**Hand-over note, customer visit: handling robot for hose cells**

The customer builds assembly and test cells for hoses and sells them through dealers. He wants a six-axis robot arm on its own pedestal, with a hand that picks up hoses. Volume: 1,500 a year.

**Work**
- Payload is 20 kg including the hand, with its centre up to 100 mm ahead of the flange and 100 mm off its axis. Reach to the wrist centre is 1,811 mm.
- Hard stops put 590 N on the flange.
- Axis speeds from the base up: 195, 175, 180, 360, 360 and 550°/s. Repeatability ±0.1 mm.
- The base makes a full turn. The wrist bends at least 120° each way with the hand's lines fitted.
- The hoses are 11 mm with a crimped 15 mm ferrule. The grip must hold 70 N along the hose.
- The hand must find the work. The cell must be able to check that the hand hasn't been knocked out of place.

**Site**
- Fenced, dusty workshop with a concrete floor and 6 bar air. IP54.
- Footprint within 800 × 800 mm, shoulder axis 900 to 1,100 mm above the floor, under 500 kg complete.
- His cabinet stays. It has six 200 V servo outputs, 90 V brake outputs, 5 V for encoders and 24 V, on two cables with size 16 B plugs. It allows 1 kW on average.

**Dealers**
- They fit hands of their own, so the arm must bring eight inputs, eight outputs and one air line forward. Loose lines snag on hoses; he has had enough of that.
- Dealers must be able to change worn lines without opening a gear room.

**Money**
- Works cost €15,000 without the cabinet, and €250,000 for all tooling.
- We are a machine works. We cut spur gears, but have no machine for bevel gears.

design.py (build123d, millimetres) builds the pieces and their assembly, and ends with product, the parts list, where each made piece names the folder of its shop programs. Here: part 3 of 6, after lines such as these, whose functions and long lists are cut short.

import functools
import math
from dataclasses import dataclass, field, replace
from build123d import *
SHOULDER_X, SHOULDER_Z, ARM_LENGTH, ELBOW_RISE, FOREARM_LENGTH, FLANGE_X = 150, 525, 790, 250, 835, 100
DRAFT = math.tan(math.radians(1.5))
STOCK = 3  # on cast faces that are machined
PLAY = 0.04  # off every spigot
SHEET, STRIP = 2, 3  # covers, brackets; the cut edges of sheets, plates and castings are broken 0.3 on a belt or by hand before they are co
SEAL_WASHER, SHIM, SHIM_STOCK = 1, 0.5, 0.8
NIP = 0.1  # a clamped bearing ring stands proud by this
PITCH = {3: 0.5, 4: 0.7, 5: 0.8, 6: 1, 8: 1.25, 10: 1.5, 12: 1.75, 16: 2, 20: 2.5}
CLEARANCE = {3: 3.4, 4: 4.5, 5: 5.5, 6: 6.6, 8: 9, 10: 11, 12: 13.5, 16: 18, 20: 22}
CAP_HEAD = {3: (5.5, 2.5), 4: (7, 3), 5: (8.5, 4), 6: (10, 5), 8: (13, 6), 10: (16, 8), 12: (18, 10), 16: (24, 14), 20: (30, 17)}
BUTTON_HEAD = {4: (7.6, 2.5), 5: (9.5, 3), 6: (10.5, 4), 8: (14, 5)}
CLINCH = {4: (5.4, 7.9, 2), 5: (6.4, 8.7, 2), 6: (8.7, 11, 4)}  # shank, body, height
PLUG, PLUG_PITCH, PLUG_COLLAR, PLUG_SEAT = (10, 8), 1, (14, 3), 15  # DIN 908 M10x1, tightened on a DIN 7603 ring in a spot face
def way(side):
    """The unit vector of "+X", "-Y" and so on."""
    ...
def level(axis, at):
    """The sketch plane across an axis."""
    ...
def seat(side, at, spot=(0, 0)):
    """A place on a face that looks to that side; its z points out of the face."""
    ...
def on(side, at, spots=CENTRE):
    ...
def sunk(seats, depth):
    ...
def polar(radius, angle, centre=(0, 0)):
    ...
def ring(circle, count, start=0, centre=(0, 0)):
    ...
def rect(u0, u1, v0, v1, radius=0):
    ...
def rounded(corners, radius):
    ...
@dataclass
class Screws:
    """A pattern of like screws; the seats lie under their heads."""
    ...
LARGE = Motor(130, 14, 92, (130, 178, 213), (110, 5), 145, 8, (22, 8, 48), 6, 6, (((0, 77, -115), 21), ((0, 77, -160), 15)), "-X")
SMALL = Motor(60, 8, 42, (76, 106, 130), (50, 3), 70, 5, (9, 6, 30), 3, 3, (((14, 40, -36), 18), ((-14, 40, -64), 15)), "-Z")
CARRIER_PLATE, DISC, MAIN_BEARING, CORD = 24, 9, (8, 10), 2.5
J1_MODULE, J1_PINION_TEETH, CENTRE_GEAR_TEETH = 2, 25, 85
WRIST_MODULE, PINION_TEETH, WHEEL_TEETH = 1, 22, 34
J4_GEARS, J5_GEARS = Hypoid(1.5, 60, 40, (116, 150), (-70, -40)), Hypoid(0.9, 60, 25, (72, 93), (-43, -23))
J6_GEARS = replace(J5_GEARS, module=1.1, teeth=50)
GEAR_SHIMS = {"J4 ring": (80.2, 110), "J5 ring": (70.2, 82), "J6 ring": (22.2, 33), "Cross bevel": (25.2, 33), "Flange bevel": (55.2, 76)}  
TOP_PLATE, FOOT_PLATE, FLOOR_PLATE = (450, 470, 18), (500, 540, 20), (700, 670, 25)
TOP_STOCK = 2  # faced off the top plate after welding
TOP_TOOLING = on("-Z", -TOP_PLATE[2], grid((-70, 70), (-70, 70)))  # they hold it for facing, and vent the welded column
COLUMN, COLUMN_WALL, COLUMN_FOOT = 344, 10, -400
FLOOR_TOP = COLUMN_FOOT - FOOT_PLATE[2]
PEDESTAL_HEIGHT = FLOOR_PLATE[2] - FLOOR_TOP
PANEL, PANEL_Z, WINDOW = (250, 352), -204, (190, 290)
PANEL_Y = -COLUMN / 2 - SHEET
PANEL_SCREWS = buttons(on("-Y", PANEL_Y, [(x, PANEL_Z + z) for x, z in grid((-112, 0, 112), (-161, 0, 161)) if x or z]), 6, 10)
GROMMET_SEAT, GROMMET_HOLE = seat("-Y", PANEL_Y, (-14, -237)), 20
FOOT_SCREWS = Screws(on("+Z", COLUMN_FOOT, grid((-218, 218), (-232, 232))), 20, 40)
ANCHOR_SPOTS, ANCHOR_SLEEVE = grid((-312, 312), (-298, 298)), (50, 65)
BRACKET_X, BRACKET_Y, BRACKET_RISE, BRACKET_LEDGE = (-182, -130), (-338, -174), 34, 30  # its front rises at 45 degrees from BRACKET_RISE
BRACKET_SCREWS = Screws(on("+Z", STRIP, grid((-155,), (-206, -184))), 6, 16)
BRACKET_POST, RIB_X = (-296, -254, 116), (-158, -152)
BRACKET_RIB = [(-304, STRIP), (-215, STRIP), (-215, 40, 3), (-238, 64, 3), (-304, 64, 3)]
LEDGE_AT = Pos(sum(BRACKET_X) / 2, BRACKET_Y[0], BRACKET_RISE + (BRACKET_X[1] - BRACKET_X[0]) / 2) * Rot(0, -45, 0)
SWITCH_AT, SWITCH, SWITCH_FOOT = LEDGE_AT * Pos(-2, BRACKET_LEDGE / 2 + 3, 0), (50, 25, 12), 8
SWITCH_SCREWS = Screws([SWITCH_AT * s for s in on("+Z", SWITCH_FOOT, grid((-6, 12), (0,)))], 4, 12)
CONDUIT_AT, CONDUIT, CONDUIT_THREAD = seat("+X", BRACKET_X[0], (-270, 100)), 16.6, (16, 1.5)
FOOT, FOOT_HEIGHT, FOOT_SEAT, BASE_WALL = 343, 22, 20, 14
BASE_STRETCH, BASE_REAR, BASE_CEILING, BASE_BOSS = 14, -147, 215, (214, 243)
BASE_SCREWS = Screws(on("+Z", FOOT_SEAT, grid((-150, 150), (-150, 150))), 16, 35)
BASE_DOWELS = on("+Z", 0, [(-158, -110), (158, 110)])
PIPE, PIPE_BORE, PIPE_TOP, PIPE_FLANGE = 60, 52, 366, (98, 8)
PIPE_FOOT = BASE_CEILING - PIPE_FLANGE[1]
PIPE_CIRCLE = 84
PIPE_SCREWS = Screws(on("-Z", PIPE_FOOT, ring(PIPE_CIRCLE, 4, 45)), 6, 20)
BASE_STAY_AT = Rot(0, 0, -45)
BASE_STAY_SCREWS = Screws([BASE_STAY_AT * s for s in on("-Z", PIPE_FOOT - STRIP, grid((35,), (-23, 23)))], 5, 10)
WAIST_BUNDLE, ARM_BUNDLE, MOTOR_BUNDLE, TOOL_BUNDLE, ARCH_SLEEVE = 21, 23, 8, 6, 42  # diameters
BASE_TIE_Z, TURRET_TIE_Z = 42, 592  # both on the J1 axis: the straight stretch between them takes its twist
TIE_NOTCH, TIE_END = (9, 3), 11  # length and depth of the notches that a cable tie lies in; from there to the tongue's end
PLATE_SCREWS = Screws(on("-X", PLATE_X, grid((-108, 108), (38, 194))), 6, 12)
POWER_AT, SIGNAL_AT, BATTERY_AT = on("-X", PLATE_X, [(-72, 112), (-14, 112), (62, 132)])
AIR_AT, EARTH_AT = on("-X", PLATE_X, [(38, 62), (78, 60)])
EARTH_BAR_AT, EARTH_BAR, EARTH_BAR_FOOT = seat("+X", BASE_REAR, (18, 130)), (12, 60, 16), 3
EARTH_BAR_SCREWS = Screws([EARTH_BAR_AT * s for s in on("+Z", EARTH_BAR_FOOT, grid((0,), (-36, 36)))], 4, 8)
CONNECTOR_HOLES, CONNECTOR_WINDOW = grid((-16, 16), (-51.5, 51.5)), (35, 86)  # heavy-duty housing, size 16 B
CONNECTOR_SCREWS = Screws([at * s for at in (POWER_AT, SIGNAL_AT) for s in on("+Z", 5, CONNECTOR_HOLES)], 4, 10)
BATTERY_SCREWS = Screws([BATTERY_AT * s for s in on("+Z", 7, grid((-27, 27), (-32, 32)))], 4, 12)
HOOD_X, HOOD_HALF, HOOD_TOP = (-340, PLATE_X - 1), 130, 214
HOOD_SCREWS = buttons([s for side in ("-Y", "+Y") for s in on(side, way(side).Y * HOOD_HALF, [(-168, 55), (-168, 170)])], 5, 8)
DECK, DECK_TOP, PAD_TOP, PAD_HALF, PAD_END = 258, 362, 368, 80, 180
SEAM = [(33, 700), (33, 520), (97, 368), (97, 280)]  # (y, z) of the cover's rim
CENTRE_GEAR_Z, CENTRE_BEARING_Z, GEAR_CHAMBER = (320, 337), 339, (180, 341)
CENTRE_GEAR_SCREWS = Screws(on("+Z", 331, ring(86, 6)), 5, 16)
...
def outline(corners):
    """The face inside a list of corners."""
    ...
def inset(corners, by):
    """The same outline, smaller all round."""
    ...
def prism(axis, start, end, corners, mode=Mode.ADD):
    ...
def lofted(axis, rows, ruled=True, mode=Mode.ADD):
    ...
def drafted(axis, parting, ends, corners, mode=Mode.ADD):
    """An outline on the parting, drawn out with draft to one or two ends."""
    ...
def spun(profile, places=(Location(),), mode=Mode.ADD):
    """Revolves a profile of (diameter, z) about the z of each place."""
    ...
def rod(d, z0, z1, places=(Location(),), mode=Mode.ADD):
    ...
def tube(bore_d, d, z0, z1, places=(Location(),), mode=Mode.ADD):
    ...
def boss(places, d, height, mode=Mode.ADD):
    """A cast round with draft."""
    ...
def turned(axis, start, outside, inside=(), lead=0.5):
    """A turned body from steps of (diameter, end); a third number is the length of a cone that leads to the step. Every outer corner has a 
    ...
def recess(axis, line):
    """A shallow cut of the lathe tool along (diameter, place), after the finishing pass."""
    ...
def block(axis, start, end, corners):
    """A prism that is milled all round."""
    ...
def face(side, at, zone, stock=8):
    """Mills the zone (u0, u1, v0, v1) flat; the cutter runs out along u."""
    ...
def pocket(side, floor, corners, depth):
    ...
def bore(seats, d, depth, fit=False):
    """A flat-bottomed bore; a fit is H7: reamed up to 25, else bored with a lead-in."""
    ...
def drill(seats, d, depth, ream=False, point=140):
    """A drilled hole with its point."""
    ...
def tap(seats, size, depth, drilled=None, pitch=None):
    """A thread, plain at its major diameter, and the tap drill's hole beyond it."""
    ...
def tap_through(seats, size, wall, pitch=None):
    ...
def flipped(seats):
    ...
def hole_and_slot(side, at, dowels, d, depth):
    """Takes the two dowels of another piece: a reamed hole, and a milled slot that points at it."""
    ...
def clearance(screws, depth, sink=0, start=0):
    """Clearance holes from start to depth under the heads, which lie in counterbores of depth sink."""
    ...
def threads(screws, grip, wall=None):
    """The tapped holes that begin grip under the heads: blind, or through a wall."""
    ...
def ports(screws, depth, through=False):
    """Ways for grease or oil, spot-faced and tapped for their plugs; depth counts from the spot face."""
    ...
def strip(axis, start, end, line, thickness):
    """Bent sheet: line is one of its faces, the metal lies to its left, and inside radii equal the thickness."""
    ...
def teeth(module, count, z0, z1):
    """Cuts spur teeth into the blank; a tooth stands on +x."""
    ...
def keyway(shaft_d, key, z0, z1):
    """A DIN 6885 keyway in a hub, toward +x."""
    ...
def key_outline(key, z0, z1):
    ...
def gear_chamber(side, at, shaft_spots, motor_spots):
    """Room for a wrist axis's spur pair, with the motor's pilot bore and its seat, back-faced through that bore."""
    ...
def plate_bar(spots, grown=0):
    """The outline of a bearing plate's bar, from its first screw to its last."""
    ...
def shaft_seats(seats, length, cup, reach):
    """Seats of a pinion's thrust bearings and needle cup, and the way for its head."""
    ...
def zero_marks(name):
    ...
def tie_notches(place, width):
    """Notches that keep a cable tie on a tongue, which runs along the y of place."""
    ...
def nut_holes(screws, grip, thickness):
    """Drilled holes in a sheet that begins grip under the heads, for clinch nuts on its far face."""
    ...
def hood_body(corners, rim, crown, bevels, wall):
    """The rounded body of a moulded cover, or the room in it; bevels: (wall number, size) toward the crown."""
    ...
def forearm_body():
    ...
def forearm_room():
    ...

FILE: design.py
@piece
def make_forearm():
    with BuildPart() as forearm:
        add(forearm_body())
        add(forearm_room(), mode=Mode.SUBTRACT)
        face("-X", SPINDLE_END, (-70, 70, -70, 70), 5)
        bore(on("-X", SPINDLE_END), SPINDLE_PILOT, 5, fit=True)
        face("+X", WRIST_JOINT, (-122, -10, -80, 80), 5)
        bore(on("+X", WRIST_JOINT), BUSH[0] + 3, WRIST_JOINT - FOREARM_MOUTH)
        bore(on("+X", FOREARM_MOUTH), *BUSH, fit=True)
        bore(on("+X", FOREARM_MOUTH - BUSH[1]), 54, 11)
        bore(sunk(KEEPER_SCREWS.seats, -4), 11, 4)
        threads(KEEPER_SCREWS, 0, 13)
        gear_chamber("+X", WRIST_JOINT, SHAFT_SPOTS, MOTOR_SPOTS)
        pocket("+X", WRIST_JOINT - 12, plate_bar(WRIST_PLATE_SPOTS, 0.5), 12)
        drill(flipped(sunk(RIDGE_SCREW.seats, 50)), CLEARANCE[RIDGE_SCREW.size], 51)
        zero_marks("forearm")
        clearance(WRIST_MOTOR_SCREWS, 11, sink=CHAMBER[1])
        pocket("-Y", SIDE_FACE, rect(325, SIDE_COVER_X[1] + 1, -90, 90, 10), 25)
        pocket("+Z", FOREARM_TOP - 1, inset(rect(*ACCESS_PLATE, 6), -1), 2)
        pocket("+Z", FOREARM_TOP - FOREARM_WALL - 1, rect(*ACCESS_OPENING, 7), FOREARM_WALL)
        drill(WRIST_DOWELS, 6, 10, ream=True)
        threads(SPINDLE_SCREWS, 18)
        threads(WRIST_SCREWS, 24)
        threads(SIDE_COVER_SCREWS, 4)
        threads(ACCESS_SCREWS, SHEET, FOREARM_WALL - 1)
        tap_through(flipped([clip_seat(MOTOR_CLIP_AT, MOTOR_BUNDLE, -FOREARM_TOP)]), 5, FOREARM_WALL)
        ports(FOREARM_PLUGS, 21)
        bore(sunk(MOUTH_SCREW.seats, -3), 15, 3)
        threads(MOUTH_SCREW, 0)
    return forearm.part


@functools.cache
def side_cover_body():
    x0, x1 = SIDE_COVER_X
    plan = [(x0, -40, 60), (x0 + 26, -FOREARM_TOP, 6), (x1, -FOREARM_TOP, 3), (x1, FOREARM_TOP, 3), (x0 + 26, FOREARM_TOP, 6), (x0, 40, 60)]
    ridge = [(412, -8, 10), (422, -17, 6), (x1 - 1, -17, 3), (x1 - 1, 17, 3), (422, 17, 6), (412, 8, 10)]
    with BuildPart() as body:
        lofted("Y", [(SIDE_FACE + 2, plan), (CHEEK_PARTING, inset(plan, 0.3)), (-118, ridge)])
    return body.part


@functools.cache
def side_cover_room():
    with BuildPart() as room:
        lofted("Y", [(SIDE_FACE + 3, rect(378, 570, -63, 63, 10)), (-99, rect(380, 569, -61, 61, 10)), (-112, rect(428, 566, -14, 14, 6))])
    return room.part


@piece
def make_side_cover():
    with BuildPart() as cover:
        add(side_cover_body())
        add(side_cover_room(), mode=Mode.SUBTRACT)
        face("+Y", SIDE_FACE, (340, 585, -80, 80), STOCK)
        bore(sunk(SIDE_COVER_SCREWS.seats, -12), 10, 12)
        pocket("+Y", -115, rect(SIDE_COVER_X[1] - 20, SIDE_COVER_X[1] + 8, -8, 8, 4.5), 20)  # over the ridge screw's head
        clearance(SIDE_COVER_SCREWS, 7)
    return cover.part


def scallop(hand):
    """The hollow that runs along the top or the underside of the wrist's cheek, from its flange to its round."""
    flange, rise = WRIST_JOINT - FOREARM_LENGTH + WRIST_FLANGE + 1.6, -SCALLOP_END * math.tan(math.radians(SCALLOP_RAMP))
    rows = []
    for y, half in SCALLOP:
        start = flange + DRAFT * (CHEEK_EDGE - y)
        rows.append((y, [(x, hand * z, r) for x, z, r in ((start, half, 5), (SCALLOP_END, half, 40), (0, half + rise, 0), (start, half + rise, 0))]))
    lofted("Y", rows, ruled=False, mode=Mode.SUBTRACT)


@functools.cache
def wrist_housing_body():
    joint, r = WRIST_JOINT - FOREARM_LENGTH, CHEEK_RADIUS
    rear = joint - 4
    with BuildPart() as relief:  # the hand swings past here
        prism("Z", -80, 80, [(joint + WRIST_FLANGE, 0), (joint + WRIST_FLANGE, CHEEK_EDGE + 1), (BUTTRESS_END, CHEEK_RELIEF, 40), (0, CHEEK_RELIEF), (0, 0)])
        boss(on("+Y", CHEEK_RELIEF - 1), 2 * r + 1, 12, Mode.SUBTRACT)
        prism("Y", CHEEK_FACE + 2, 0, centred(160, 160))
    with BuildPart() as hollow:  # behind the sleeve
        drafted("Y", CHEEK_EDGE + 1, [-72], rect(joint + 26, -90, -25, 25, 12))
        fillet(hollow.edges().group_by(Axis.Y)[0], 6)
    with BuildPart() as body:
        drafted("Y", CHEEK_PARTING, [-120, CHEEK_EDGE], [(rear, -FOREARM_TOP), (r, -FOREARM_TOP, r), (r, FOREARM_TOP, r), (rear, FOREARM_TOP)])
        prism("X", rear - 1, r + 1, [(0, -78), (0, 78), (-101.2, 78), (-118, 17, 12), (-118, -17, 12), (-101.2, -78)], Mode.INTERSECT)
        drafted("Y", CHEEK_PARTING, [GEAR_COVER_FACE - 2], inset(GEAR_COVER, -1))
        add(relief.part, mode=Mode.SUBTRACT)
        for hand in (-1, 1):
            scallop(hand)
        rod(BUSH[0] + 2, rear - 1, -90, on("+X", 0), Mode.SUBTRACT)
        add(hollow.part, mode=Mode.SUBTRACT)
        for d, depth in ((118, 13), (89, 50)):
            boss(on("-Y", CHEEK_FACE + 3), d, depth, Mode.SUBTRACT)
    return body.part


@piece
def make_wrist_housing():
    joint, floor = WRIST_JOINT - FOREARM_LENGTH, CLAMP_RING_Y[0] - NIP
    with BuildPart() as housing:
        add(wrist_housing_body())
        face("-X", joint, (-122, -18, -80, 80), 5)
        pocket("+Y", CHEEK_FACE, rect(-90, 86, -86, 86, 10), 3)
        bore(on("+Y", CHEEK_FACE), 138, 6, fit=True)
        bore(on("+Y", CHEEK_FACE - 6), CLAMP_RING + 1, CHEEK_FACE - 6 - floor)
        bore(on("+Y", floor), BEARINGS["7013"][2], floor - J5_BEARING_BACK, fit=True)
        bore(on("+Y", J5_BEARING_BACK), J5_GEARS.band[1] + 2, J5_BEARING_BACK - GEAR_COVER_FACE + 1)
        pocket("-Y", GEAR_COVER_FACE, [(90, -90, 10), (90, 90, 10), (-4, 90, 10), (-113.5, 0, 35), (-4, -90, 10)], 12)
        shaft_seats(on("-X", joint, SHAFT_SPOTS), DRIVE_SHAFT_LENGTH, DRIVE_CUP, 28)
        for side in ("+Z", "-Z"):  # seats of the screws' heads
            pocket(side, way(side).Z * 60, rect(joint + WRIST_FLANGE, joint + WRIST_FLANGE + 12, -82, -14, 4.5), 16)
        drill(flipped(sunk(WRIST_SCREWS.within(WRIST_AT).seats, WRIST_FLANGE)), CLEARANCE[6], WRIST_FLANGE + 1)
        hole_and_slot("-X", joint, WRIST_DOWELS, 6, 10)
        threads(WRIST_PLATE_SCREWS.within(WRIST_AT), BEARING_PLATE[2] + NIP)
        threads(RIDGE_SCREW.within(WRIST_AT), 50)
        threads(J5_OUTER_SCREWS, 3 + NIP)
        zero_marks("housing")
        threads(GEAR_COVER_SCREWS, 4)
    return housing.part


@functools.cache
def gear_cover_body():
    crown = [(30, -24, 23), (30, 24, 23), (-50, 24, 24), (-90, 0, 12), (-50, -24, 24)]
    with BuildPart() as body:
        lofted("Y", [(GEAR_COVER_FACE + 2, GEAR_COVER), (GEAR_COVER_FACE - 4, inset(GEAR_COVER, 0.5)), (-118, crown)])
        boss(sunk(GEAR_COVER_PLUG.seats, 8), 22, 8.5)
    return body.part


@piece
def make_gear_cover():
    with BuildPart() as cover:
        add(gear_cover_body())
        face("+Y", GEAR_COVER_FACE, (-100, 70, -70, 70), STOCK)
        bore(on("+Y", GEAR_COVER_FACE), J6_GEARS.band[1] + 2, 1)
        bore(on("+Y", GEAR_COVER_FACE - 1), 36, 5)
        clearance(GEAR_COVER_SCREWS, 7, sink=7)
        ports(GEAR_COVER_PLUG, 9.5, through=True)
    return cover.part


@functools.cache
def wrist_head_body():
    low = HUB_FACE - 2

    def arch(r):
        return [(low, -r - 1.5), (r, -r + 1.5, r - 2), (r, r - 1.5, r - 2), (low, r + 1.5)]

    with BuildPart() as body:
        lofted("X", [(HEAD_X[0] - 3, arch(45)), (43, arch(HEAD_RADIUS)), (HEAD_X[1] + 6, arch(HEAD_RADIUS))])
        drafted("Y", low, [60], rect(HEAD_REAR_X + DRAFT * low, HEAD_X[1] + 5, -70, 70), Mode.INTERSECT)
        boss(on("+Y", low), HEAD_DISC, HEAD_INNER - low)
        for z in (-GUSSET_Z, GUSSET_Z):
            lofted("Y", [(y, rect(x, 45, z - half, z + half, 3)) for y, x, half in ((HEAD_INNER - 1, -20, 7), (-16, 10, 6.5), (0, 23, 5.5))])
            drafted("Y", low, [19], rect(GUSSET_FOOT_X + DRAFT * low, 45, z - 8, z + 8, 3))
    return body.part


@piece
def make_wrist_head():
    with BuildPart() as head:
        add(wrist_head_body())
        face("-Y", HUB_FACE, (-70, 84, -70, 70), STOCK)
        bore(on("-Y", HUB_FACE), HEAD_PILOT, 18.5, fit=True)
        drill(flipped(HEAD_DOWEL), 5, 6, ream=True)
        face("+X", HEAD_X[1], (-60, 62, -62, 62), 6)
        bore(on("+X", HEAD_X[1]), 89.98, HEAD_X[1] - J6_BEARING_X[0], fit=True)
        bore(on("+X", J6_BEARING_X[0]), 85, J6_BEARING_X[0] - REAR_SEAL_X - 5)
        bore(on("+X", REAR_SEAL_X + 5), BUSH[0], 5 + BUSH[1], fit=True)  # the rear seal is pressed onto the bush's flange, and that onto the floor
        bore(on("+X", REAR_SEAL_X - BUSH[1]), BUSH_COLLAR[0] + 0.2, 8)
        clearance(HEAD_SCREWS, 21, sink=5)
        threads(RETAINER_SCREWS, 13)
        for screws in (GUSSET_SCREWS, HEAD_REAR_SCREW):
            threads(screws, 0)
        zero_marks("head")
        ports(HEAD_PLUGS, 12)
    return head.part


# ================================================================ moulded covers
def cover_opening(end, corners):
    """A notch in a cover's rim, with this outline at its end; its edges lean, for the mould's halves to shut on."""
    with BuildPart() as opening:
        lofted("Y", [(0, inset(corners, -SHUT_OFF * end)), (end, corners)])
    return opening.part


def shoulder_cover_body(wall=0):
    bevels = [(k, SHOULDER_BEVEL) for k in (0, 1, 2, 3, 4, 8)]
    return hood_body(SHOULDER_COVER, SEAM[0][0], SHOULDER_COVER_Y, bevels, wall)


def shoulder_cover_rim():
    with BuildPart() as behind:
        prism("X", -200, 350, [*SEAM, (-60, 280), (-60, 700)])
    return behind.part


def shoulder_cover_opening():
    return cover_opening(PAD_END + 4, rect(-105, 79, 355, 387))  # round the J1 motor's flange


@piece
def make_shoulder_cover():
    with BuildPart() as cover:
        add(shoulder_cover_body())
        add(shoulder_cover_body(COVER_WALL), mode=Mode.SUBTRACT)
        add([shoulder_cover_rim(), shoulder_cover_opening()], mode=Mode.SUBTRACT)
        drill(sunk(SHOULDER_COVER_SCREWS.seats + SPARE_COVER_SCREW.seats, -1), LIMITER, COVER_WALL + 2)
        drill(sunk([KNOB_SEAT], -1), 24, COVER_WALL + 2)
    return cover.part


def elbow_cover_body(wall=0):
    return hood_body(ELBOW_COVER, *ELBOW_COVER_Y, [(3, 22)], wall)


def elbow_cover_rim():
    with BuildPart() as behind:
        prism("Y", -60, ELBOW_COVER_Y[0], rect(-200, 200, -200, 200))
    return behind.part


def elbow_cover_opening():
    return cover_opening(BOX_Y - 6, rect(44, 76, -60, 64))  # toward the motor box


@piece
def make_elbow_cover():
    with BuildPart() as cover:
        add(elbow_cover_body())
        add(elbow_cover_body(COVER_WALL), mode=Mode.SUBTRACT)
        add([elbow_cover_rim(), elbow_cover_opening()], mode=Mode.SUBTRACT)
        drill(sunk(ELBOW_COVER_SCREWS.seats, -1), LIMITER, COVER_WALL + 2)
    return cover.part


# ================================================================ gears, shafts and other turned pieces
@piece
def make_cable_pipe():
    with BuildPart() as pipe:
        turned("Z", PIPE_FOOT, [(PIPE_FLANGE[0], BASE_CEILING), (PIPE - PLAY, PIPE_TOP)], [(PIPE_BORE, PIPE_TOP)], 1)
        clearance(PIPE_SCREWS, PIPE_FLANGE[1])
        threads(BASE_STAY_SCREWS, STRIP, PIPE_FLANGE[1])
    return pipe.part


@piece
def make_centre_gear():
    z0, z1 = CENTRE_GEAR_Z
    with BuildPart() as gear:
        turned("Z", z0, [(J1_MODULE * (CENTRE_GEAR_TEETH + 2), z1), (75, CENTRE_BEARING_Z), (70, CENTRE_BEARING_Z + 10)],
               [(100, z0 + 2), (63, CENTRE_BEARING_Z + 10)])
        clearance(CENTRE_GEAR_SCREWS, 9, sink=6)
        teeth(J1_MODULE, CENTRE_GEAR_TEETH, z0, z1)
    return gear.part

@piece
def make_waist_pinion():
    shaft, shoulder, tip = LARGE.shaft
    start, end = tip - 18, tip + 0.5
    with BuildPart() as pinion:
        turned("Z", shoulder, [(36, start), (J1_MODULE * (J1_PINION_TEETH + 2), end)], [(shaft, end)])
        keyway(shaft, LARGE.key, shoulder, end)
        teeth(J1_MODULE, J1_PINION_TEETH, start, end)
    return pinion.part


@piece
def make_wrist_pinion():
    shaft, shoulder, tip = SMALL.shaft
    start, end = tip - 12, tip + 0.5
    with BuildPart() as pinion:
        turned("Z", shoulder, [(18, start), (WRIST_MODULE * (PINION_TEETH + 2), end)], [(shaft, end)])
        keyway(shaft, SMALL.key, shoulder, end)
        teeth(WRIST_MODULE, PINION_TEETH, start, end)
    return pinion.part


@piece
def make_shaft_wheel():
    with BuildPart() as wheel:
        turned("Z", WHEEL_Z[0], [(WRIST_MODULE * (WHEEL_TEETH + 2), WHEEL_Z[1]), (21, -NIP)], [(WHEEL_BORE, -NIP)])
        keyway(WHEEL_BORE, SHAFT_KEY[0], WHEEL_Z[0], -NIP)
        teeth(WRIST_MODULE, WHEEL_TEETH, *WHEEL_Z)
    return wheel.part


@piece
def make_spindle():
    shoulder, (rib, rib_start, rib_end) = J4_BEARING_X + 22, BUSH_GROOVE
    with BuildPart() as spindle:
        turned("X", SPINDLE_START, [(70, J4_RING_X + 7), (J4_SEAT, shoulder), (110, shoulder + 1), (115, SPINDLE_END), (SPINDLE_PILOT - PLAY, SPINDLE_END + 4)],
               [(BUSH_COLLAR[0] - 0.08, SPINDLE_START + rib_start), (rib, SPINDLE_START + rib_end, BUSH_FLANK), (60, SPINDLE_END + 4)], 1)
        clearance(SPINDLE_SCREWS, 18, sink=12)
        threads(J4_INNER_SCREWS, 35)
    return spindle.part


@piece
def make_gearbox_cap():
    with BuildPart() as cap:
        turned("X", CAP_X[0], [(183, CAP_X[1]), (CAP_PILOT - 0.2, CAP_X[2])], [(85, CAP_X[0] + 10), (74, CAP_X[2])])
        clearance(CAP_SCREWS, CAP_X[1] - CAP_X[0])
    return cap.part


@piece
def make_wrist_hub():
    (inner, outer), (_, _, d, width) = CROSS_BEARING_Y, BEARINGS["32905"]
    with BuildPart() as hub:
        turned("Y", HUB_END, [(HUB_PILOT - PLAY / 2, HUB_SHOULDER), (BEARINGS["7013"][0], J5_BEARING_Y), (80, HUB_FACE - 8), (HUB, HUB_FACE), (HEAD_PILOT - 2 * PLAY, inner)],
               [(CROSS_SEAT, outer), (d - 4, inner - width), (CROSS_SEAT, inner)])  # tight seats for two taper roller bearings, back to back
        threads(HEAD_SCREWS, 18, 8)
        threads(J5_INNER_SCREWS, 4 + SHIM)
        drill(J5_RING_DOWELS, 6, 7, ream=True)
        drill(HEAD_DOWEL, 5, 5.5, ream=True)
    return hub.part


@piece
def make_clamp_ring():
    (y0, y1), d = CLAMP_RING_Y, BEARINGS["7013"][2]
    with BuildPart() as clamp:
        turned("Y", y0, [(CLAMP_RING, y1)], [(d + 0.2, J5_BEARING_Y), (d - 10, y1)], 0.8)
        clearance(J5_OUTER_SCREWS, 3, sink=4)
    return clamp.part


@piece
def make_flange():
    x0, x1 = J6_BEARING_X
    with BuildPart() as flange:
        turned("X", FLANGE_START, [(55, x0 + NIP), (J6_SEAT, x1), (76, x1 + 2), (FLANGE, FLANGE_X - 6), (FLANGE_PILOT - PLAY, FLANGE_X)], [(PASSAGE, FLANGE_X)])
        clearance(BEVEL_SCREWS, 18, sink=23)
        threads(ADAPTER_SCREWS, 4)
        drill(FLANGE_DOWEL, 5, 8, ream=True)
        drill(BEVEL_DOWELS, 4, 7, ream=True)
        zero_marks("flange")
    return flange.part


@piece
def make_bearing_retainer():
    with BuildPart() as retainer:
        turned("X", J6_BEARING_X[1], [(90 - 2 * PLAY, HEAD_X[1] + NIP), RETAINER], [(84, RETAINER[1] - 6), (90, RETAINER[1])])
        clearance(RETAINER_SCREWS, 13)
        face("-Y", HUB_FACE, (HEAD_X[1], RETAINER[1], -25, 25), STOCK)  # flush with the head: both pass the cheek 2 clear
        zero_marks("retainer")
    return retainer.part


@piece
def make_cable_bush():
    (collar, tip), (floor, z0, z1) = BUSH_COLLAR, BUSH_GROOVE
    with BuildPart() as bush:
        turned("Z", -BUSH[1], [(BUSH[0] - 0.1, 0), BUSH_COLLAR], [(PASSAGE, tip)])
        recess("Z", [(BUSH_LEAD[0], tip), (collar, tip - BUSH_LEAD[1])])
        recess("Z", [(collar, z1), (floor, z1 - BUSH_FLANK), (floor, z0 + BUSH_FLANK), (collar, z0)])
    return bush.part


@piece
def make_anchor_sleeve():
    with BuildPart() as sleeve:
        turned("Z", 0, [ANCHOR_SLEEVE], [(17, ANCHOR_SLEEVE[1])], 2)
    return sleeve.part


def stop_post(size, screw):
    d, height = size
    grip = round(screw.seats[0].position.Z, 3)
    turned("Z", 0, [(d, height)], lead=1)
    clearance(screw, grip, sink=height - grip)


@piece
def make_rear_stop():
    with BuildPart() as post:
        stop_post(REAR_STOP, REAR_STOP_SCREW.within(REAR_STOP_AT))
    return post.part


@piece
def make_elbow_stop():
    with BuildPart() as post:
        stop_post(ELBOW_STOP, ELBOW_STOP_SCREW.within(ELBOW_STOP_AT))
    return post.part


def stop_pin(height, screw):
    head, thickness = STOP_HEAD
    turned("Z", -STOP_SOCKET, [(STOP_PIN - PLAY / 2, height - thickness), (head, height)], lead=1)
    clearance(screw, STOP_SOCKET + height - STOP_SINK, sink=STOP_SINK)


@piece
def make_buffer_pin():
    with BuildPart() as pin:
        stop_pin(BUFFER[1], BUFFER_SCREW.within(BUFFER_SEAT))
    return pin.part


@piece
def make_elbow_buffer_pin():
    with BuildPart() as pin:
        stop_pin(ELBOW_BUFFER[1], ELBOW_BUFFER_SCREW.within(ELBOW_BUFFER_SEAT))
    return pin.part


@piece
def make_probe_holder():
    (collar, depth), half = PROBE_COLLAR, PROBE_SLOT / 2
    with BuildPart() as holder:
        turned("Z", 0, [PROBE_HOLDER], [(collar + 0.2, depth), (PROBE_NECK[0] + 0.1, PROBE_HOLDER[1])], 1)
        pocket("-Z", depth, rect(0, PROBE_HOLDER[0] / 2 + 5, -half, half, 3.5), depth)  # for the lead
        threads(PROBE_SCREWS.within(PROBE_AT), 15)
    return holder.part


@piece
def make_probe_nose():
    """A sleeve that takes the knocks off the probe's cap."""
    size, pitch = PROBE_THREAD
    with BuildPart() as nose:
        turned("Z", PROBE_NECK[1], [PROBE_NOSE], lead=1)
        tap_through(on("+Z", PROBE_NOSE[1]), size, PROBE_NOSE[1] - PROBE_NECK[1], pitch)
    return nose.part


# ================================================================ plates and bent sheet
def centred(width, depth, radius=0):
    return rect(-width / 2, width / 2, -depth / 2, depth / 2, radius)


def pierce(screws, thickness):
    """Screw holes that the laser cuts."""
    rod(CLEARANCE[screws.size], -thickness, 0, screws.seats, Mode.SUBTRACT)


@piece
def make_floor_plate():
    with BuildPart() as plate:
        prism("Z", -PEDESTAL_HEIGHT, FLOOR_TOP, centred(*FLOOR_PLATE[:2], 6))
        threads(FOOT_SCREWS, FOOT_PLATE[2], FLOOR_PLATE[2])
        drill(on("+Z", FLOOR_TOP, ANCHOR_SPOTS), CLEARANCE[16], FLOOR_PLATE[2] + 1)
    return plate.part


@piece
def make_foot_plate():
    with BuildPart() as plate:
        prism("Z", FLOOR_TOP, COLUMN_FOOT, centred(*FOOT_PLATE[:2], 6))
        clearance(FOOT_SCREWS, FOOT_PLATE[2])
    return plate.part


@piece
def make_column_wall():
    half = COLUMN / 2
    with BuildPart() as wall:
        prism("Y", -half, COLUMN_WALL - half, rect(-half, half - COLUMN_WALL, COLUMN_FOOT, -TOP_PLATE[2]))
        prism("Y", -half, 0, [(x, z + PANEL_Z, r) for x, z, r in centred(*WINDOW, 20)], Mode.SUBTRACT)
        threads(PANEL_SCREWS, SHEET, COLUMN_WALL)
    return wall.part


def top_plate_blank():
    with BuildPart() as blank:
        prism("Z", -TOP_PLATE[2], TOP_STOCK, centred(*TOP_PLATE[:2], 5))
    return blank.part


@piece
def make_top_plate():
    x, y = (size / 2 + 3 for size in TOP_PLATE[:2])
    with BuildPart() as plate:
        add(top_plate_blank())
        for half in ((-y, 2), (-2, y)):
            face("+Z", 0, (-x, x, *half), TOP_STOCK)
        drill(TOP_TOOLING, 6.6, TOP_PLATE[2] + TOP_STOCK)
        drill(BASE_DOWELS, 10, 12.5, ream=True)
        for screws, grip in ((BASE_SCREWS, FOOT_SEAT), (BRACKET_SCREWS, STRIP)):
            tap_through(flipped(sunk(screws.seats, grip + TOP_PLATE[2])), screws.size, TOP_PLATE[2] + TOP_STOCK)
    return plate.part


@piece
def make_side_panel():
    with BuildPart() as panel:
        prism("Y", PANEL_Y, PANEL_Y + SHEET, [(x, z + PANEL_Z, r) for x, z, r in centred(*PANEL, 3)])
        pierce(PANEL_SCREWS, SHEET)
    return panel.part


@piece
def make_cable_panel():
    with BuildPart() as panel:
        add(make_side_panel())
        rod(GROMMET_HOLE, -SHEET, 0, [GROMMET_SEAT], Mode.SUBTRACT)
    return panel.part


@piece
def make_switch_bracket():
    (x0, x1), (y0, y1), (near, far, top) = BRACKET_X, BRACKET_Y, BRACKET_POST
    low, high = (BRACKET_RISE + rise - 2 * STRIP * math.sqrt(2) - 0.5 for rise in (0, x1 - x0))
    with BuildPart() as ledge:
        strip("X", -30, 30, [(BRACKET_LEDGE, 0), (0, 0), (0, -2 * STRIP - 0.5)], STRIP)
    with BuildPart() as bracket:
        strip("X", x0, x1, [(y0, 20), (y0, 0), (y1, 0)], STRIP)
        prism("Y", y0, y0 + STRIP, [(x0, 20), (x1, 20), (x1, high), (x0, low)])
        add(LEDGE_AT * ledge.part)
        prism("Z", 0, STRIP, rect(x0 - 1, x0 + 2 * STRIP, near - STRIP, far + STRIP), Mode.SUBTRACT)  # bend reliefs
        strip("Y", near, far, [(x0 - STRIP, top), (x0 - STRIP, 0), (x1, 0)], STRIP)
        rod(CONDUIT_THREAD[0] + 0.3, -STRIP, 0, [CONDUIT_AT], Mode.SUBTRACT)
        pierce(BRACKET_SCREWS, STRIP)
        threads(SWITCH_SCREWS, SWITCH_FOOT, STRIP)
    return bracket.part


@piece
def make_bracket_rib():
    with BuildPart() as rib:
        prism("X", *RIB_X, BRACKET_RIB)
    return rib.part


@piece
def make_connector_plate():
    half = HOOD_HALF - SHEET
    with BuildPart() as plate:
        strip("Z", 28, 204, [(-180, -half), (BASE_REAR, -half), (BASE_REAR, half), (-180, half)], STRIP)
        for hand in (-1, 1):
            prism("X", -181, BASE_REAR, [(hand * 116, 186, 2), (hand * 140, 186), (hand * 140, 210), (hand * 116, 210)], Mode.SUBTRACT)
        for at, size in ((POWER_AT, CONNECTOR_WINDOW), (SIGNAL_AT, CONNECTOR_WINDOW), (BATTERY_AT, (40, 76))):
            extrude(at * outline(centred(*size, 3)), amount=STRIP, dir=way("+X"), mode=Mode.SUBTRACT)
        rod(14.2, -STRIP, 0, [AIR_AT], Mode.SUBTRACT)
        pierce(PLATE_SCREWS, STRIP)
        for screws, grip in ((CONNECTOR_SCREWS, 5), (BATTERY_SCREWS, 7), (HOOD_SCREWS, SHEET)):
            nut_holes(screws, grip, STRIP)
        tap_through([EARTH_AT], 6, STRIP)
        threads(EARTH_BAR_SCREWS, EARTH_BAR_FOOT, STRIP)
    return plate.part


@piece
def make_connector_hood():
    (x0, x1), half, top = HOOD_X, HOOD_HALF, HOOD_TOP
    with BuildPart() as hood:
        strip("X", x0 + 5, x1, [(half, 42), (half, top - 16), (half - 16, top), (16 - half, top), (-half, top - 16), (-half, 42)], SHEET)
        strip("Y", 22 - half, half - 22, [(x0 + 20, top), (x0, top), (x0, 42)], SHEET)
        prism("X", x0, x0 + SHEET, rect(-half, half, 42, top - 16, 2))
        pierce(HOOD_SCREWS, SHEET)
    return hood.part


@piece
def make_base_stay():
    x, z, leg = WAIST_BUNDLE / 2 + STRIP, BASE_TIE_Z, 60
    with BuildPart() as stay:
        strip("Y", -14, 14, [(x, z - TIE_END), (x, z + 20), (leg, z + 85), (leg, PIPE_FOOT), (30, PIPE_FOOT)], STRIP)
        prism("Z", PIPE_FOOT - STRIP, PIPE_FOOT, rect(27, 46, -31, 31, 3))
        tie_notches(seat("+X", x, (0, z)), 28)
        rod(12, 0, STRIP, on("-Z", PIPE_FOOT, [(PIPE_CIRCLE / 2, 0)]), Mode.SUBTRACT)  # round the head of a pipe screw
        pierce(BASE_STAY_SCREWS.within(BASE_STAY_AT), STRIP)
    return stay.part


@piece
def make_turret_stay():
    x = -BOOT_NECK / 2
    with BuildPart() as stay:
        strip("Y", -14, 14, [(-68, PAD_TOP), (-39, PAD_TOP), (-39, TURRET_TIE_Z - 55), (x, TURRET_TIE_Z - 15), (x, TURRET_TIE_Z + TIE_END)], STRIP)
        tie_notches(seat("+X", x, (0, TURRET_TIE_Z)), 28)
        prism("Z", PAD_TOP, PAD_TOP + STRIP, rect(-68, -49, -28, 28, 3))
        pierce(TURRET_STAY_SCREWS, STRIP)
    return stay.part


@piece
def make_tie_plate():
    with BuildPart() as plate:
        prism("Z", LUG_TOP, LUG_TOP + STRIP, rect(LUG_X - 14, LUG_X + 14, LUG_TIE_Y - TIE_END, 34, 4))
        tie_notches(Pos(LUG_X, LUG_TIE_Y, LUG_TOP), 28)
        pierce(TIE_PLATE_SCREWS, STRIP)
    return plate.part


@piece
def make_arm_cap():
    with BuildPart() as cap:
        rod(134, 0, SHEET, on("-Y", ARM_OUTER, [ELBOW_SPOT]))
        pierce(ARM_CAP_SCREWS, SHEET)
    return cap.part


@piece
def make_harness_cover():
    y0, y1 = ARM_OUTER, HARNESS_COVER_Y
    with BuildPart() as cover:
        strip("Z", *HARNESS_COVER_Z, [(52, y0), (23, y0), (23, y1), (-23, y1), (-23, y0), (-52, y0)], SHEET)
        pierce(HARNESS_COVER_SCREWS, SHEET)
        rod(4, -SHEET, SHEET, COVER_TIE_HOLES, Mode.SUBTRACT)
    return cover.part


@piece
def make_harness_clamp():
    with BuildPart() as clamp:
        strip("X", -12, 12, [(0, -30), (0, 0), polar(CLAMP_TONGUE, 90 + CLAMP_ANGLE)], STRIP)
        prism("Y", -STRIP, 0, rect(-33, 33, -30, -11, 4))
        tie_notches(Rot(CLAMP_ANGLE, 0, 0) * seat("-Y", 0, (0, CLAMP_TONGUE - TIE_END)), 24)
        pierce(CLAMP_HOLES, STRIP)
    return clamp.part


@piece
def make_harness_plate():
    y0, y1, floor, front = CASING_SIDE, CASING_SIDE + STRIP, BOX_Z[0] + SHEET, BOX_X[1] - 5
    x, z = HARNESS_SPOT
    ledge = z - ARM_BUNDLE / 2
    with BuildPart() as plate:
        strip("X", 76, front, [(y0, 20), (y0, floor), (42, floor)], STRIP)
        strip("X", x - 12, x + 12, [(y1, 0), (y1, ledge), (HARNESS_TIE_Y - TIE_END, ledge)], STRIP)
        tie_notches(Pos(x, HARNESS_TIE_Y, ledge), 24)
        pierce(HARNESS_PLATE_SCREWS, STRIP)
        nut_holes(BOX_FLOOR_SCREWS, SHEET, STRIP)
    return plate.part


@piece
def make_motor_box():
    (x0, x1), (z0, z1), side, deck = BOX_X, BOX_Z, BOX_Y, DECK_Y[1]
    (lip_x, lip_top), (apron_x, edge, apron_top) = BOX_LIP, BOX_APRON
    bend, seam = 2 * SHEET + 0.5, SHEET + 0.3
    with BuildPart() as box:
        strip("Y", edge, side - bend, [(apron_x, z0), (x1, z0), (x1, z0 + 12)], SHEET)
        strip("Z", z0 + bend, z1 - bend, [(x1, 100), (x1, side), (x0, side)], SHEET)
        strip("X", x0, x1 - bend, [(side, z0), (side, z1), (side - 8, z1)], SHEET)
        strip("X", lip_x, x1 - seam, [(side - 8, z1), (deck + SHEET, z1), (deck + SHEET, lip_top)], SHEET)
        tee = [(x0, 138), (59, 138), (59, 144, 2), (52, 144, 2), (52, 114, 2), (59, 114, 2), (59, 120), (x0, 120)]  # to tie cables to
        prism("Z", z1 - SHEET, z1, [(lip_x - 1, deck + 0.3), (lip_x - 1, side - 8), (x0, side - 8), *tee, (x0, 104, 2), (77, 104, 2), (77, deck + 0.3)])
        prism("Z", z0, z0 + SHEET, rect(x0, x1 - bend, CASING_SIDE, side - seam))
        prism("X", x1 - SHEET, x1, [(edge, z0 + 12), (side - bend, z0 + 12), (side - bend, z1), (0, z1), (0, apron_top, 30), (edge, z0 + 18, 8)])
        prism("Z", z1 - SHEET, z1, rect(lip_x, x1 - seam, side - 8, side - bend))
        rod(14.2, -SHEET, 0, [TOOL_AIR_AT], Mode.SUBTRACT)
        rod(SOCKET_THREAD[0] + 0.2, -SHEET, 0, [TOOL_SOCKET_AT], Mode.SUBTRACT)
        for screws in (BOX_FLOOR_SCREWS, BOX_SIDE_SCREW):
            pierce(screws, SHEET)
        nut_holes(FITTING_SCREWS, 5, SHEET)
    return box.part


@piece
def make_gearbox_plate():
    with BuildPart() as plate:
        prism("X", REAR_PLATE_X, GEARBOX_X[0], GEARBOX)
        rod(66, REAR_PLATE_X, GEARBOX_X[0], on("+X", 0), Mode.SUBTRACT)
        pierce(REAR_PLATE_SCREWS, STRIP)
        nut_holes(CABLE_BOX_FOOT_SCREWS, STRIP, STRIP)
        nut_holes(HOOD_TAB_SCREWS, SHEET, STRIP)
    return plate.part


def bearing_plate(axis, joint, shaft_spots, screw_spots, screws):
    """Clamps the outer rings of the pinions' thrust bearings, and stands off the joint face."""
    bore_d, d, thickness = BEARING_PLATE
    shafts = on("-" + axis, joint - NIP, shaft_spots)
    prism(axis, joint - NIP - thickness, joint - NIP, plate_bar(screw_spots))
    rod(d, 0, thickness, shafts)
    rod(bore_d, 0, thickness, shafts, Mode.SUBTRACT)
    pierce(screws, thickness)


@piece
def make_roll_bearing_plate():
    with BuildPart() as plate:
        bearing_plate("Z", GEARBOX_FOOT, [J4_SHAFT_SPOT], ROLL_PLATE_SPOTS, ROLL_PLATE_SCREWS)
    return plate.part


@piece
def make_wrist_bearing_plate():
    with BuildPart() as plate:
        bearing_plate("X", WRIST_JOINT, SHAFT_SPOTS, WRIST_PLATE_SPOTS, WRIST_PLATE_SCREWS)
    return plate.part


def gear_shim(gear, spots=(), screws=None):
    tube(*GEAR_SHIMS[gear], 0, SHIM)
    if screws:
        pierce(replace(screws, seats=on("+Z", SHIM, spots)), SHIM)


@piece
def make_j4_ring_shim():
    with BuildPart() as shim:
        gear_shim("J4 ring", J4_RING_SPOTS, J4_INNER_SCREWS)
    return shim.part


@piece
def make_j5_ring_shim():
    with BuildPart() as shim:
        gear_shim("J5 ring")
    return shim.part


@piece
def make_j6_ring_shim():
    with BuildPart() as shim:
        gear_shim("J6 ring")
    return shim.part


@piece
def make_cross_bevel_shim():
    with BuildPart() as shim:
        gear_shim("Cross bevel")
    return shim.part


@piece
def make_flange_bevel_shim():
    with BuildPart() as shim:
        gear_shim("Flange bevel", BEVEL_SPOTS, BEVEL_SCREWS)
    return shim.part


def clip_reach(bundle):
    """From the middle of a P-clip's loop to its screw."""
    return bundle / 2 + CLIP_BAND + 7


def clip_seat(at, bundle, z):
    return at * Pos(clip_reach(bundle), 0, z)


@piece
def make_cable_box_plate():
    (x0, x1), (z0, z1), y = CABLE_BOX_X, CABLE_BOX_Z, CABLE_BOX_Y[0]
    with BuildPart() as plate:
        strip("Z", z0 + 12, z1 - 10, [(x0 + SHEET, -38), (x0 + SHEET, y), (REAR_PLATE_X, y), (REAR_PLATE_X, -38)], STRIP)
        strip("X", x0 + 10, x1 - 6, [(-46, z1), (y, z1), (y, 0)], STRIP)
        pierce(CABLE_BOX_FOOT_SCREWS, STRIP)
        nut_holes(CABLE_BOX_SCREWS, SHEET, STRIP)
        nut_holes(CABLE_BOX_EDGE_SCREWS, 0, STRIP)
        nut_holes(Screws([clip_seat(*clip, y + STRIP) for clip in BOX_CLIPS], 5, 6), 0, STRIP)
    return plate.part


@piece
def make_cable_box_hood():
    (x0, x1), (z0, z1), y = CABLE_BOX_X, CABLE_BOX_Z, CABLE_BOX_Y[1]
    with BuildPart() as hood:
        strip("X", x0 + 5, x1, [(y, z0 + 5), (y, z1), (-42, z1)], SHEET)
        strip("X", -40, x1, [(-58, z0), (y, z0), (y, 0)], SHEET)
        strip("Z", z0 + 5, z1 - 5, [(0, y), (x0, y), (x0, -58)], SHEET)
        prism("Z", z1 - SHEET, z1, rect(x0, 0, -42, y - 5))
        strip("Z", -60, -30, [(REAR_PLATE_X - SHEET, y + 26), (REAR_PLATE_X - SHEET, y), (0, y)], SHEET)
        pierce(CABLE_BOX_SCREWS, SHEET)
        pierce(HOOD_TAB_SCREWS, SHEET)
    return hood.part


@piece
def make_access_plate():
    with BuildPart() as plate:
        prism("Z", FOREARM_TOP - 1, FOREARM_TOP + 1, rect(*ACCESS_PLATE, 6))
        pierce(ACCESS_SCREWS, SHEET)
    return plate.part


# ================================================================ hand
@piece
def make_hand_adapter():
    with BuildPart() as adapter:
        block("X", FLANGE_X - 5, HAND_X[0], centred(*ADAPTER, 7))
        bore(on("-X", FLANGE_X - 5), FLANGE_PILOT, 5, fit=True)
        bore(on("+X", HAND_X[0]), PASSAGE, 11)
        clearance(ADAPTER_SCREWS, 4, sink=6)
        drill(flipped(FLANGE_DOWEL), 5, 6, ream=True)
        hole_and_slot("+X", HAND_X[0], HAND_DOWELS, 6, 6.5)
        threads(HAND_SCREWS, 10, 15)
    return adapter.part


@piece
def make_hand_plate():
    with BuildPart() as plate:
        prism("X", *HAND_X, HAND_PLATE)
        rod(HAND_BORE, *HAND_X, on("+X", 0), Mode.SUBTRACT)
        clearance(HAND_SCREWS, 10)
        drill(flipped(HAND_DOWELS), 6, 7, ream=True)
    return plate.part


@piece
def make_hand_cheek():
    with BuildPart() as cheek:
        prism("Z", 0, HAND_WALL, HAND_CHEEK)
        clearance(VALVE_SCREWS.within(Pos(0, 0, VALVE_Z[1])), HAND_WALL)
    return cheek.part

@piece
def make_hand_web():
    wall = WEB_FACE - HAND_BACK
    edge = [(HAND_X[1], WEB_HALF), (SHELF_X[1], WEB_HALF), (HAND_FOOT_X[0], HAND_HALF)]
    with BuildPart() as web:
        prism("Y", HAND_BACK, WEB_FACE, [(x, -z) for x, z in edge] + edge[::-1])
        rod(HOSE_BUSH[1], -wall, 0, [HOSE_BUSH_AT], Mode.SUBTRACT)
        threads(WRAP_SCREWS.within(Pos(0, -GRIPPER_Y, 0)), WRAP_WASHER[2] + SHEET, wall)
    return web.part


@piece
def make_hand_front():
    with BuildPart() as front:
        prism("Y", HAND_FRONT - STRIP, HAND_FRONT, rect(HAND_X[1], HAND_HEAD_X, -HAND_INNER, HAND_INNER))
    return front.part


@piece
def make_hand_shelf():
    with BuildPart() as shelf:
        prism("X", *SHELF_X, rect(-GRIPPER_SIDE, HAND_BACK - GRIPPER_Y, -GRIPPER_HALF, GRIPPER_HALF))
        rod(20, *SHELF_X, on("+X", 0), Mode.SUBTRACT)
        threads(CYLINDER_SCREWS, CYLINDER_LENGTH, 8)
    return shelf.part


@piece
def make_hand_foot():
    with BuildPart() as foot:
        block("X", *HAND_FOOT_X, rect(GRIPPER_Y + GRIPPER_SIDE, -24, -HAND_HALF, HAND_HALF, 2))
        clearance(PROBE_SCREWS, 15, sink=5)
    return foot.part


def both_sides(spot):
    return [spot, (spot[0], -spot[1])]


@piece
def make_gripper_side():
    with BuildPart() as side:
        prism("Y", -GRIPPER_SIDE, -GRIPPER_GAP / 2, [(SHELF_X[1], -GRIPPER_HALF), (GRIPPER_END, -GRIPPER_HALF, 6), (GRIPPER_END, GRIPPER_HALF, 6), (SHELF_X[1], GRIPPER_HALF)])
        drill(on("-Y", -GRIPPER_SIDE, both_sides(PIVOT)), PIVOT_BOLT[0], HAND_WALL + 3, ream=True)
    return side.part


@piece
def make_crosshead():
    (x, z), half, start = CROSSHEAD_PIN, TAIL[1] / 2, SHELF_X[1]
    upper = [(x + 7, z + 6, 5), (x - 6, z + 6, 5), (start, 6, 1)]
    with BuildPart() as head:
        block("Y", -half, half, upper + [(u, -v, r) for u, v, r in upper[::-1]])
        drill(on("+Y", half, both_sides(CROSSHEAD_PIN)), LINK_BUSH[0], TAIL[1] + 2, ream=True)
        tap(on("-X", start), 6, 11)
    return head.part


@piece
def make_link():
    r = LINK_WIDTH / 2
    with BuildPart() as link:
        prism("Z", 0, STRIP, rect(-r, LINK + r, -r, r, r - 0.5))
        drill(on("+Z", STRIP, [(0, 0), (LINK, 0)]), LINK_BOLT[0], STRIP + 3, ream=True)
    return link.part


@piece
def make_finger():
    (z0, z1), half = FINGER_Z, FINGER_WIDTH / 2
    with BuildPart() as finger:
        block("Y", -half, half, [(FINGER_X[0], z0, 7), (FINGER_X[1], z0, 2), (FINGER_X[1], z1, 2), (FINGER_X[0], z1, 7)])
        for side in ("+Y", "-Y"):
            pocket(side, way(side).Y * TAIL[1] / 2, rect(FINGER_X[0] - 10, TAIL[0], z0 - 9, z1 + 9, 7.5), half - TAIL[1] / 2)
        drill(on("+Y", TAIL[1] / 2, [TAIL_PIN]), LINK_BUSH[0], TAIL[1] + 2, ream=True)
        drill(on("+Y", half, [PIVOT]), PIVOT_BOLT[0], FINGER_WIDTH + 2, ream=True)
        tap_through([Pos(0, 0, z1 - HAND_WALL) * s for s in JAW_SCREWS.seats[:4]], JAW_SCREWS.size, z1 - z0)
    return finger.part


@piece
def make_jaw_plate():
    (x0, x1), half = JAW_X, FINGER_WIDTH / 2
    with BuildPart() as plate:
        prism("Z", 0, HAND_WALL, rounded([(x0 - 4, half), (x0 - 4, -half), (x0 + 5, -half), (x0 + 5, JAW_Y), (x1 + 2, JAW_Y), (x1 + 2, half)], 3))
        pierce(JAW_SCREWS, HAND_WALL)
    return plate.part


@piece
def make_jaw():
    low, top, side, r = JAW_GAP / 2, FINGER_Z[1], -FINGER_WIDTH / 2, FERRULE[0] / 2
    apex = r * math.sqrt(2)
    vee = [(HOSE_Y - apex + low, low, 1), (HOSE_Y, apex, r), (HOSE_Y + apex - low, low, 1)]
    with BuildPart() as jaw:
        block("X", *JAW_X, [(JAW_Y, low, 1), *vee, (side, low, 1), (side, top, 1), (JAW_Y, top, 1)])
        threads(replace(JAW_SCREWS, seats=JAW_SCREWS.seats[4:]).within(Pos(0, 0, -top)), HAND_WALL)
        drill(on("-X", JAW_X[0], [(HOSE_Y, 22)]), 8, 12)
    return jaw.part


def wrap_section(row, grown):
    """A section of the hood: a full arch with folds, which wander round it from row to row and never overhang."""
    (x, height, half, depth), count, points = row, 8 * WRAP_FOLDS, []
    for share in (k / count for k in range(count + 1)):
        angle = math.pi * share
        fold = depth * math.sin(math.radians(360 * WRAP_FOLDS * share + WRAP_TWIST * x))
        across = math.cos(angle - 0.08 * fold * math.sin(2 * angle))
        rise = math.sin(angle) * (1 + 0.35 * math.cos(angle) ** 2) * (1 + 0.05 * fold)
        points.append(Vector(WRAP_TRIM - (height + WRAP_TRIM + grown) * rise, (half + grown) * across))
    arch = Edge.make_spline(points, parameters=list(range(count + 1)))
    middle, reach = (WRAP[-1][0] + WRAP[0][0]) / 2, (WRAP[-1][0] - WRAP[0][0]) / 2
    return level("X", x + grown * (x - middle) / reach) * Face(Wire([arch, Edge.make_line(points[-1], points[0])]))


def wrap_pad(grown=0):
    """The pad that the hood is shaped on; grown by the cloth, it is the hood's outside."""
    sections, web = [wrap_section(row, grown) for row in WRAP], HAND_BACK - GRIPPER_Y
    with BuildPart() as ends:  # the cuff lies on the cylinder, the brim on the hand's web
        prism("X", SHELF_X[0] - CYLINDER_LENGTH, SHELF_X[1] - grown, inset(CYLINDER_SQUARE, -grown))
        prism("Y", web - grown, web + 20, rect(WRAP_BRIM - 20 + grown, HOSE_BUSH_AT.position.X, grown - 2 * WEB_HALF, 2 * WEB_HALF - grown))
    with BuildPart() as pad:
        loft(sections)
        add(WRAP_AT.inverse() * ends.part)
    return pad.part


@piece
def make_hand_wrap():
    outside, inside = wrap_pad(WRAP_CLOTH), wrap_pad()
    brim = (WRAP_AT.inverse() * Pos(WRAP_BRIM, HAND_BACK - GRIPPER_Y)).position.X
    with BuildPart() as wrap:
        add(outside)
        prism("Z", -WEB_HALF, WEB_HALF, rect(brim, 0, -80, 0), Mode.INTERSECT)
        add(inside, mode=Mode.SUBTRACT)
    return wrap.part


@piece
def make_wrap_clamp():
    face_y = WRAP_SCREWS.seats[0].position.Y
    with BuildPart() as clamp:
        prism("Y", face_y, face_y + SHEET, WRAP_CLAMP)
        pierce(WRAP_SCREWS, SHEET)
    return clamp.part


# ================================================================ bought parts
def hex_socket(across_flats, z0, z1):
    prism("Z", z0, z1, ring(across_flats / math.cos(math.pi / 6), 6), Mode.SUBTRACT)


def stud(size, z0, z1):
    rod(size, z0, z1)
    note("stud", seats=[Pos(0, 0, z1)], size=size, pitch=PITCH[size], thread=z1 - z0)


@piece
def make_screw(standard, size, length):
    with BuildPart() as screw:
        if standard == "ISO4762":
            head, key = CAP_HEAD[size]
            crown, top = [(size, 0), (head, 0), (head, 0.9 * size), (0.9 * head, size)], size
        elif standard == "ISO7380":
            head, key = BUTTON_HEAD[size]
            crown, top = [(size, 0), (head, 0), (head, 0.08 * size), (0.9 * head, 0.22 * size), (0.44 * head, 0.55 * size)], 0.55 * size
        else:
            (head, top), key = PLUG_COLLAR, size / 2
            crown = [(size, 0), (head, 0), (head, top - 0.5), (head - 1, top)]
        spun([(0, -length), (size - 1, -length), (size, 0.5 - length), *crown, (0, top)])
        hex_socket(key, top - 0.4 * size, top)
    return screw.part


@piece
def make_ring(bore_d, d, width):
    """A washer, lip seal or bearing ring."""
    with BuildPart() as part:
        tube(bore_d, d, 0, width)
    return part.part


def make_inner_ring(number):  # each ring takes half the room of the balls or rollers
    bore_d, middle, _, width = BEARINGS[number]
    return make_ring(bore_d, middle, width)


def make_outer_ring(number):
    _, middle, d, width = BEARINGS[number]
    return make_ring(middle + 0.1, d, width)


@piece
def make_race(bore_d, d, width, circle=0, count=0, sink=0):
    """One ring of a crossed-roller bearing, with its M5 mounting holes."""
    with BuildPart() as race:
        tube(bore_d, d, 0, width)
        if count:
            clearance(Screws(on("-Z", sink, ring(circle, count)), 5, 0), width - sink, sink)
    return race.part


@piece
def make_o_ring(bore_d):
    with BuildPart() as seal:
        Torus((bore_d + CORD) / 2, CORD / 2)
    return seal.part


def o_ring_groove(bore_d, z0, z1):
    tube(bore_d - 0.8, bore_d + 2 * CORD + 0.8, z0, z1, mode=Mode.SUBTRACT)


@piece
def make_dowel(d, length):
    with BuildPart() as pin:
        turned("Z", 0, [(d, length)], lead=0.1 * d)
    return pin.part


@piece
def make_key():
    with BuildPart() as key:
        prism("X", 3.5, 7.5, key_outline(*SHAFT_KEY))
    return key.part


@piece
def make_shoulder_screw(d, length, size, thread, head, height):
    with BuildPart() as screw:
        rod(head, 0, height)
        rod(d - PLAY, -length, 0)
        stud(size, -length - thread, -length)
        hex_socket(d / 2, height - 2.5, height)
    return screw.part


@piece
def make_anchor_stud():  # without the 125 mm that are bonded into the concrete
    with BuildPart() as part:
        rod(16, -150, 0)
    return part.part


@piece
def make_nut(size, across_flats, height, collar=0):
    """A hexagon nut; a collar holds a nylon insert."""
    with BuildPart() as nut:
        prism("Z", 0, height, ring(across_flats / math.cos(math.pi / 6), 6))
        if collar:
            spun([(0, height), (0.94 * across_flats, height), (0.8 * across_flats, height + collar), (0, height + collar)])
        rod(size, 0, height + collar, mode=Mode.SUBTRACT)
    return nut.part


@piece
def make_clinch_nut(size):
    shank, d, height = CLINCH[size]
    with BuildPart() as nut:
        spun([(size, -0.9), (shank, -0.9), (shank, 0), (d, 0), (d, height), (size, height)])
    return nut.part


def motor_outline(motor, corner):
    half = motor.square / 2
    quarter = [(half, corner - half), (corner - half, half)]
    return rounded(quarter + [(-y, x) for x, y in quarter] + [(-x, -y) for x, y in quarter] + [(y, -x) for x, y in quarter], 2)


def motor_socket(motor, number):
    """An angled round socket on the motor's +y side."""
    (x, y, z), d = motor.sockets[number]
    mouth = Plane((x, y, z), z_dir=way(motor.out)).location
    heel = (mouth * Pos(0, 0, -11)).position
    rod(d - 2, -28, 0, [mouth])
    rod(d - 5, min(motor.square / 2, motor.corner - abs(heel.X) - 6) - 2, y, on("+Y", 0, [(heel.X, heel.Z)]))
    rod(d - 6, -2, 0, [mouth], Mode.SUBTRACT)


@piece
def make_stator(motor):
    pilot, height = motor.spigot
    holes = on("+Z", 0, ring(motor.circle, 4, 45))
    with BuildPart() as stator:
        prism("Z", -motor.flange, 0, motor_outline(motor, 0.92 * motor.square))
        prism("Z", -motor.lengths[0], 0, motor_outline(motor, motor.corner))
        spun([(0, 0), (pilot - PLAY, 0), (pilot - PLAY, height - 0.5), (pilot - 1, height), (0, height)])
        for number in (0, 1):
            if -motor.sockets[number][0][2] < motor.lengths[0]:
                motor_socket(motor, number)
        rod(motor.shaft[0] + 3.1, -motor.lengths[0], height, mode=Mode.SUBTRACT)
        rod(0.55 * motor.square + 1, 10 - motor.lengths[0], -motor.flange - 4, mode=Mode.SUBTRACT)
        o_ring_groove(pilot + 2, -2, 0)
        if motor.tapped:
            tap_through(holes, motor.screw, motor.flange + 1)
        else:
            rod(CLEARANCE[motor.screw], -motor.flange, 0, holes, Mode.SUBTRACT)
    return stator.part
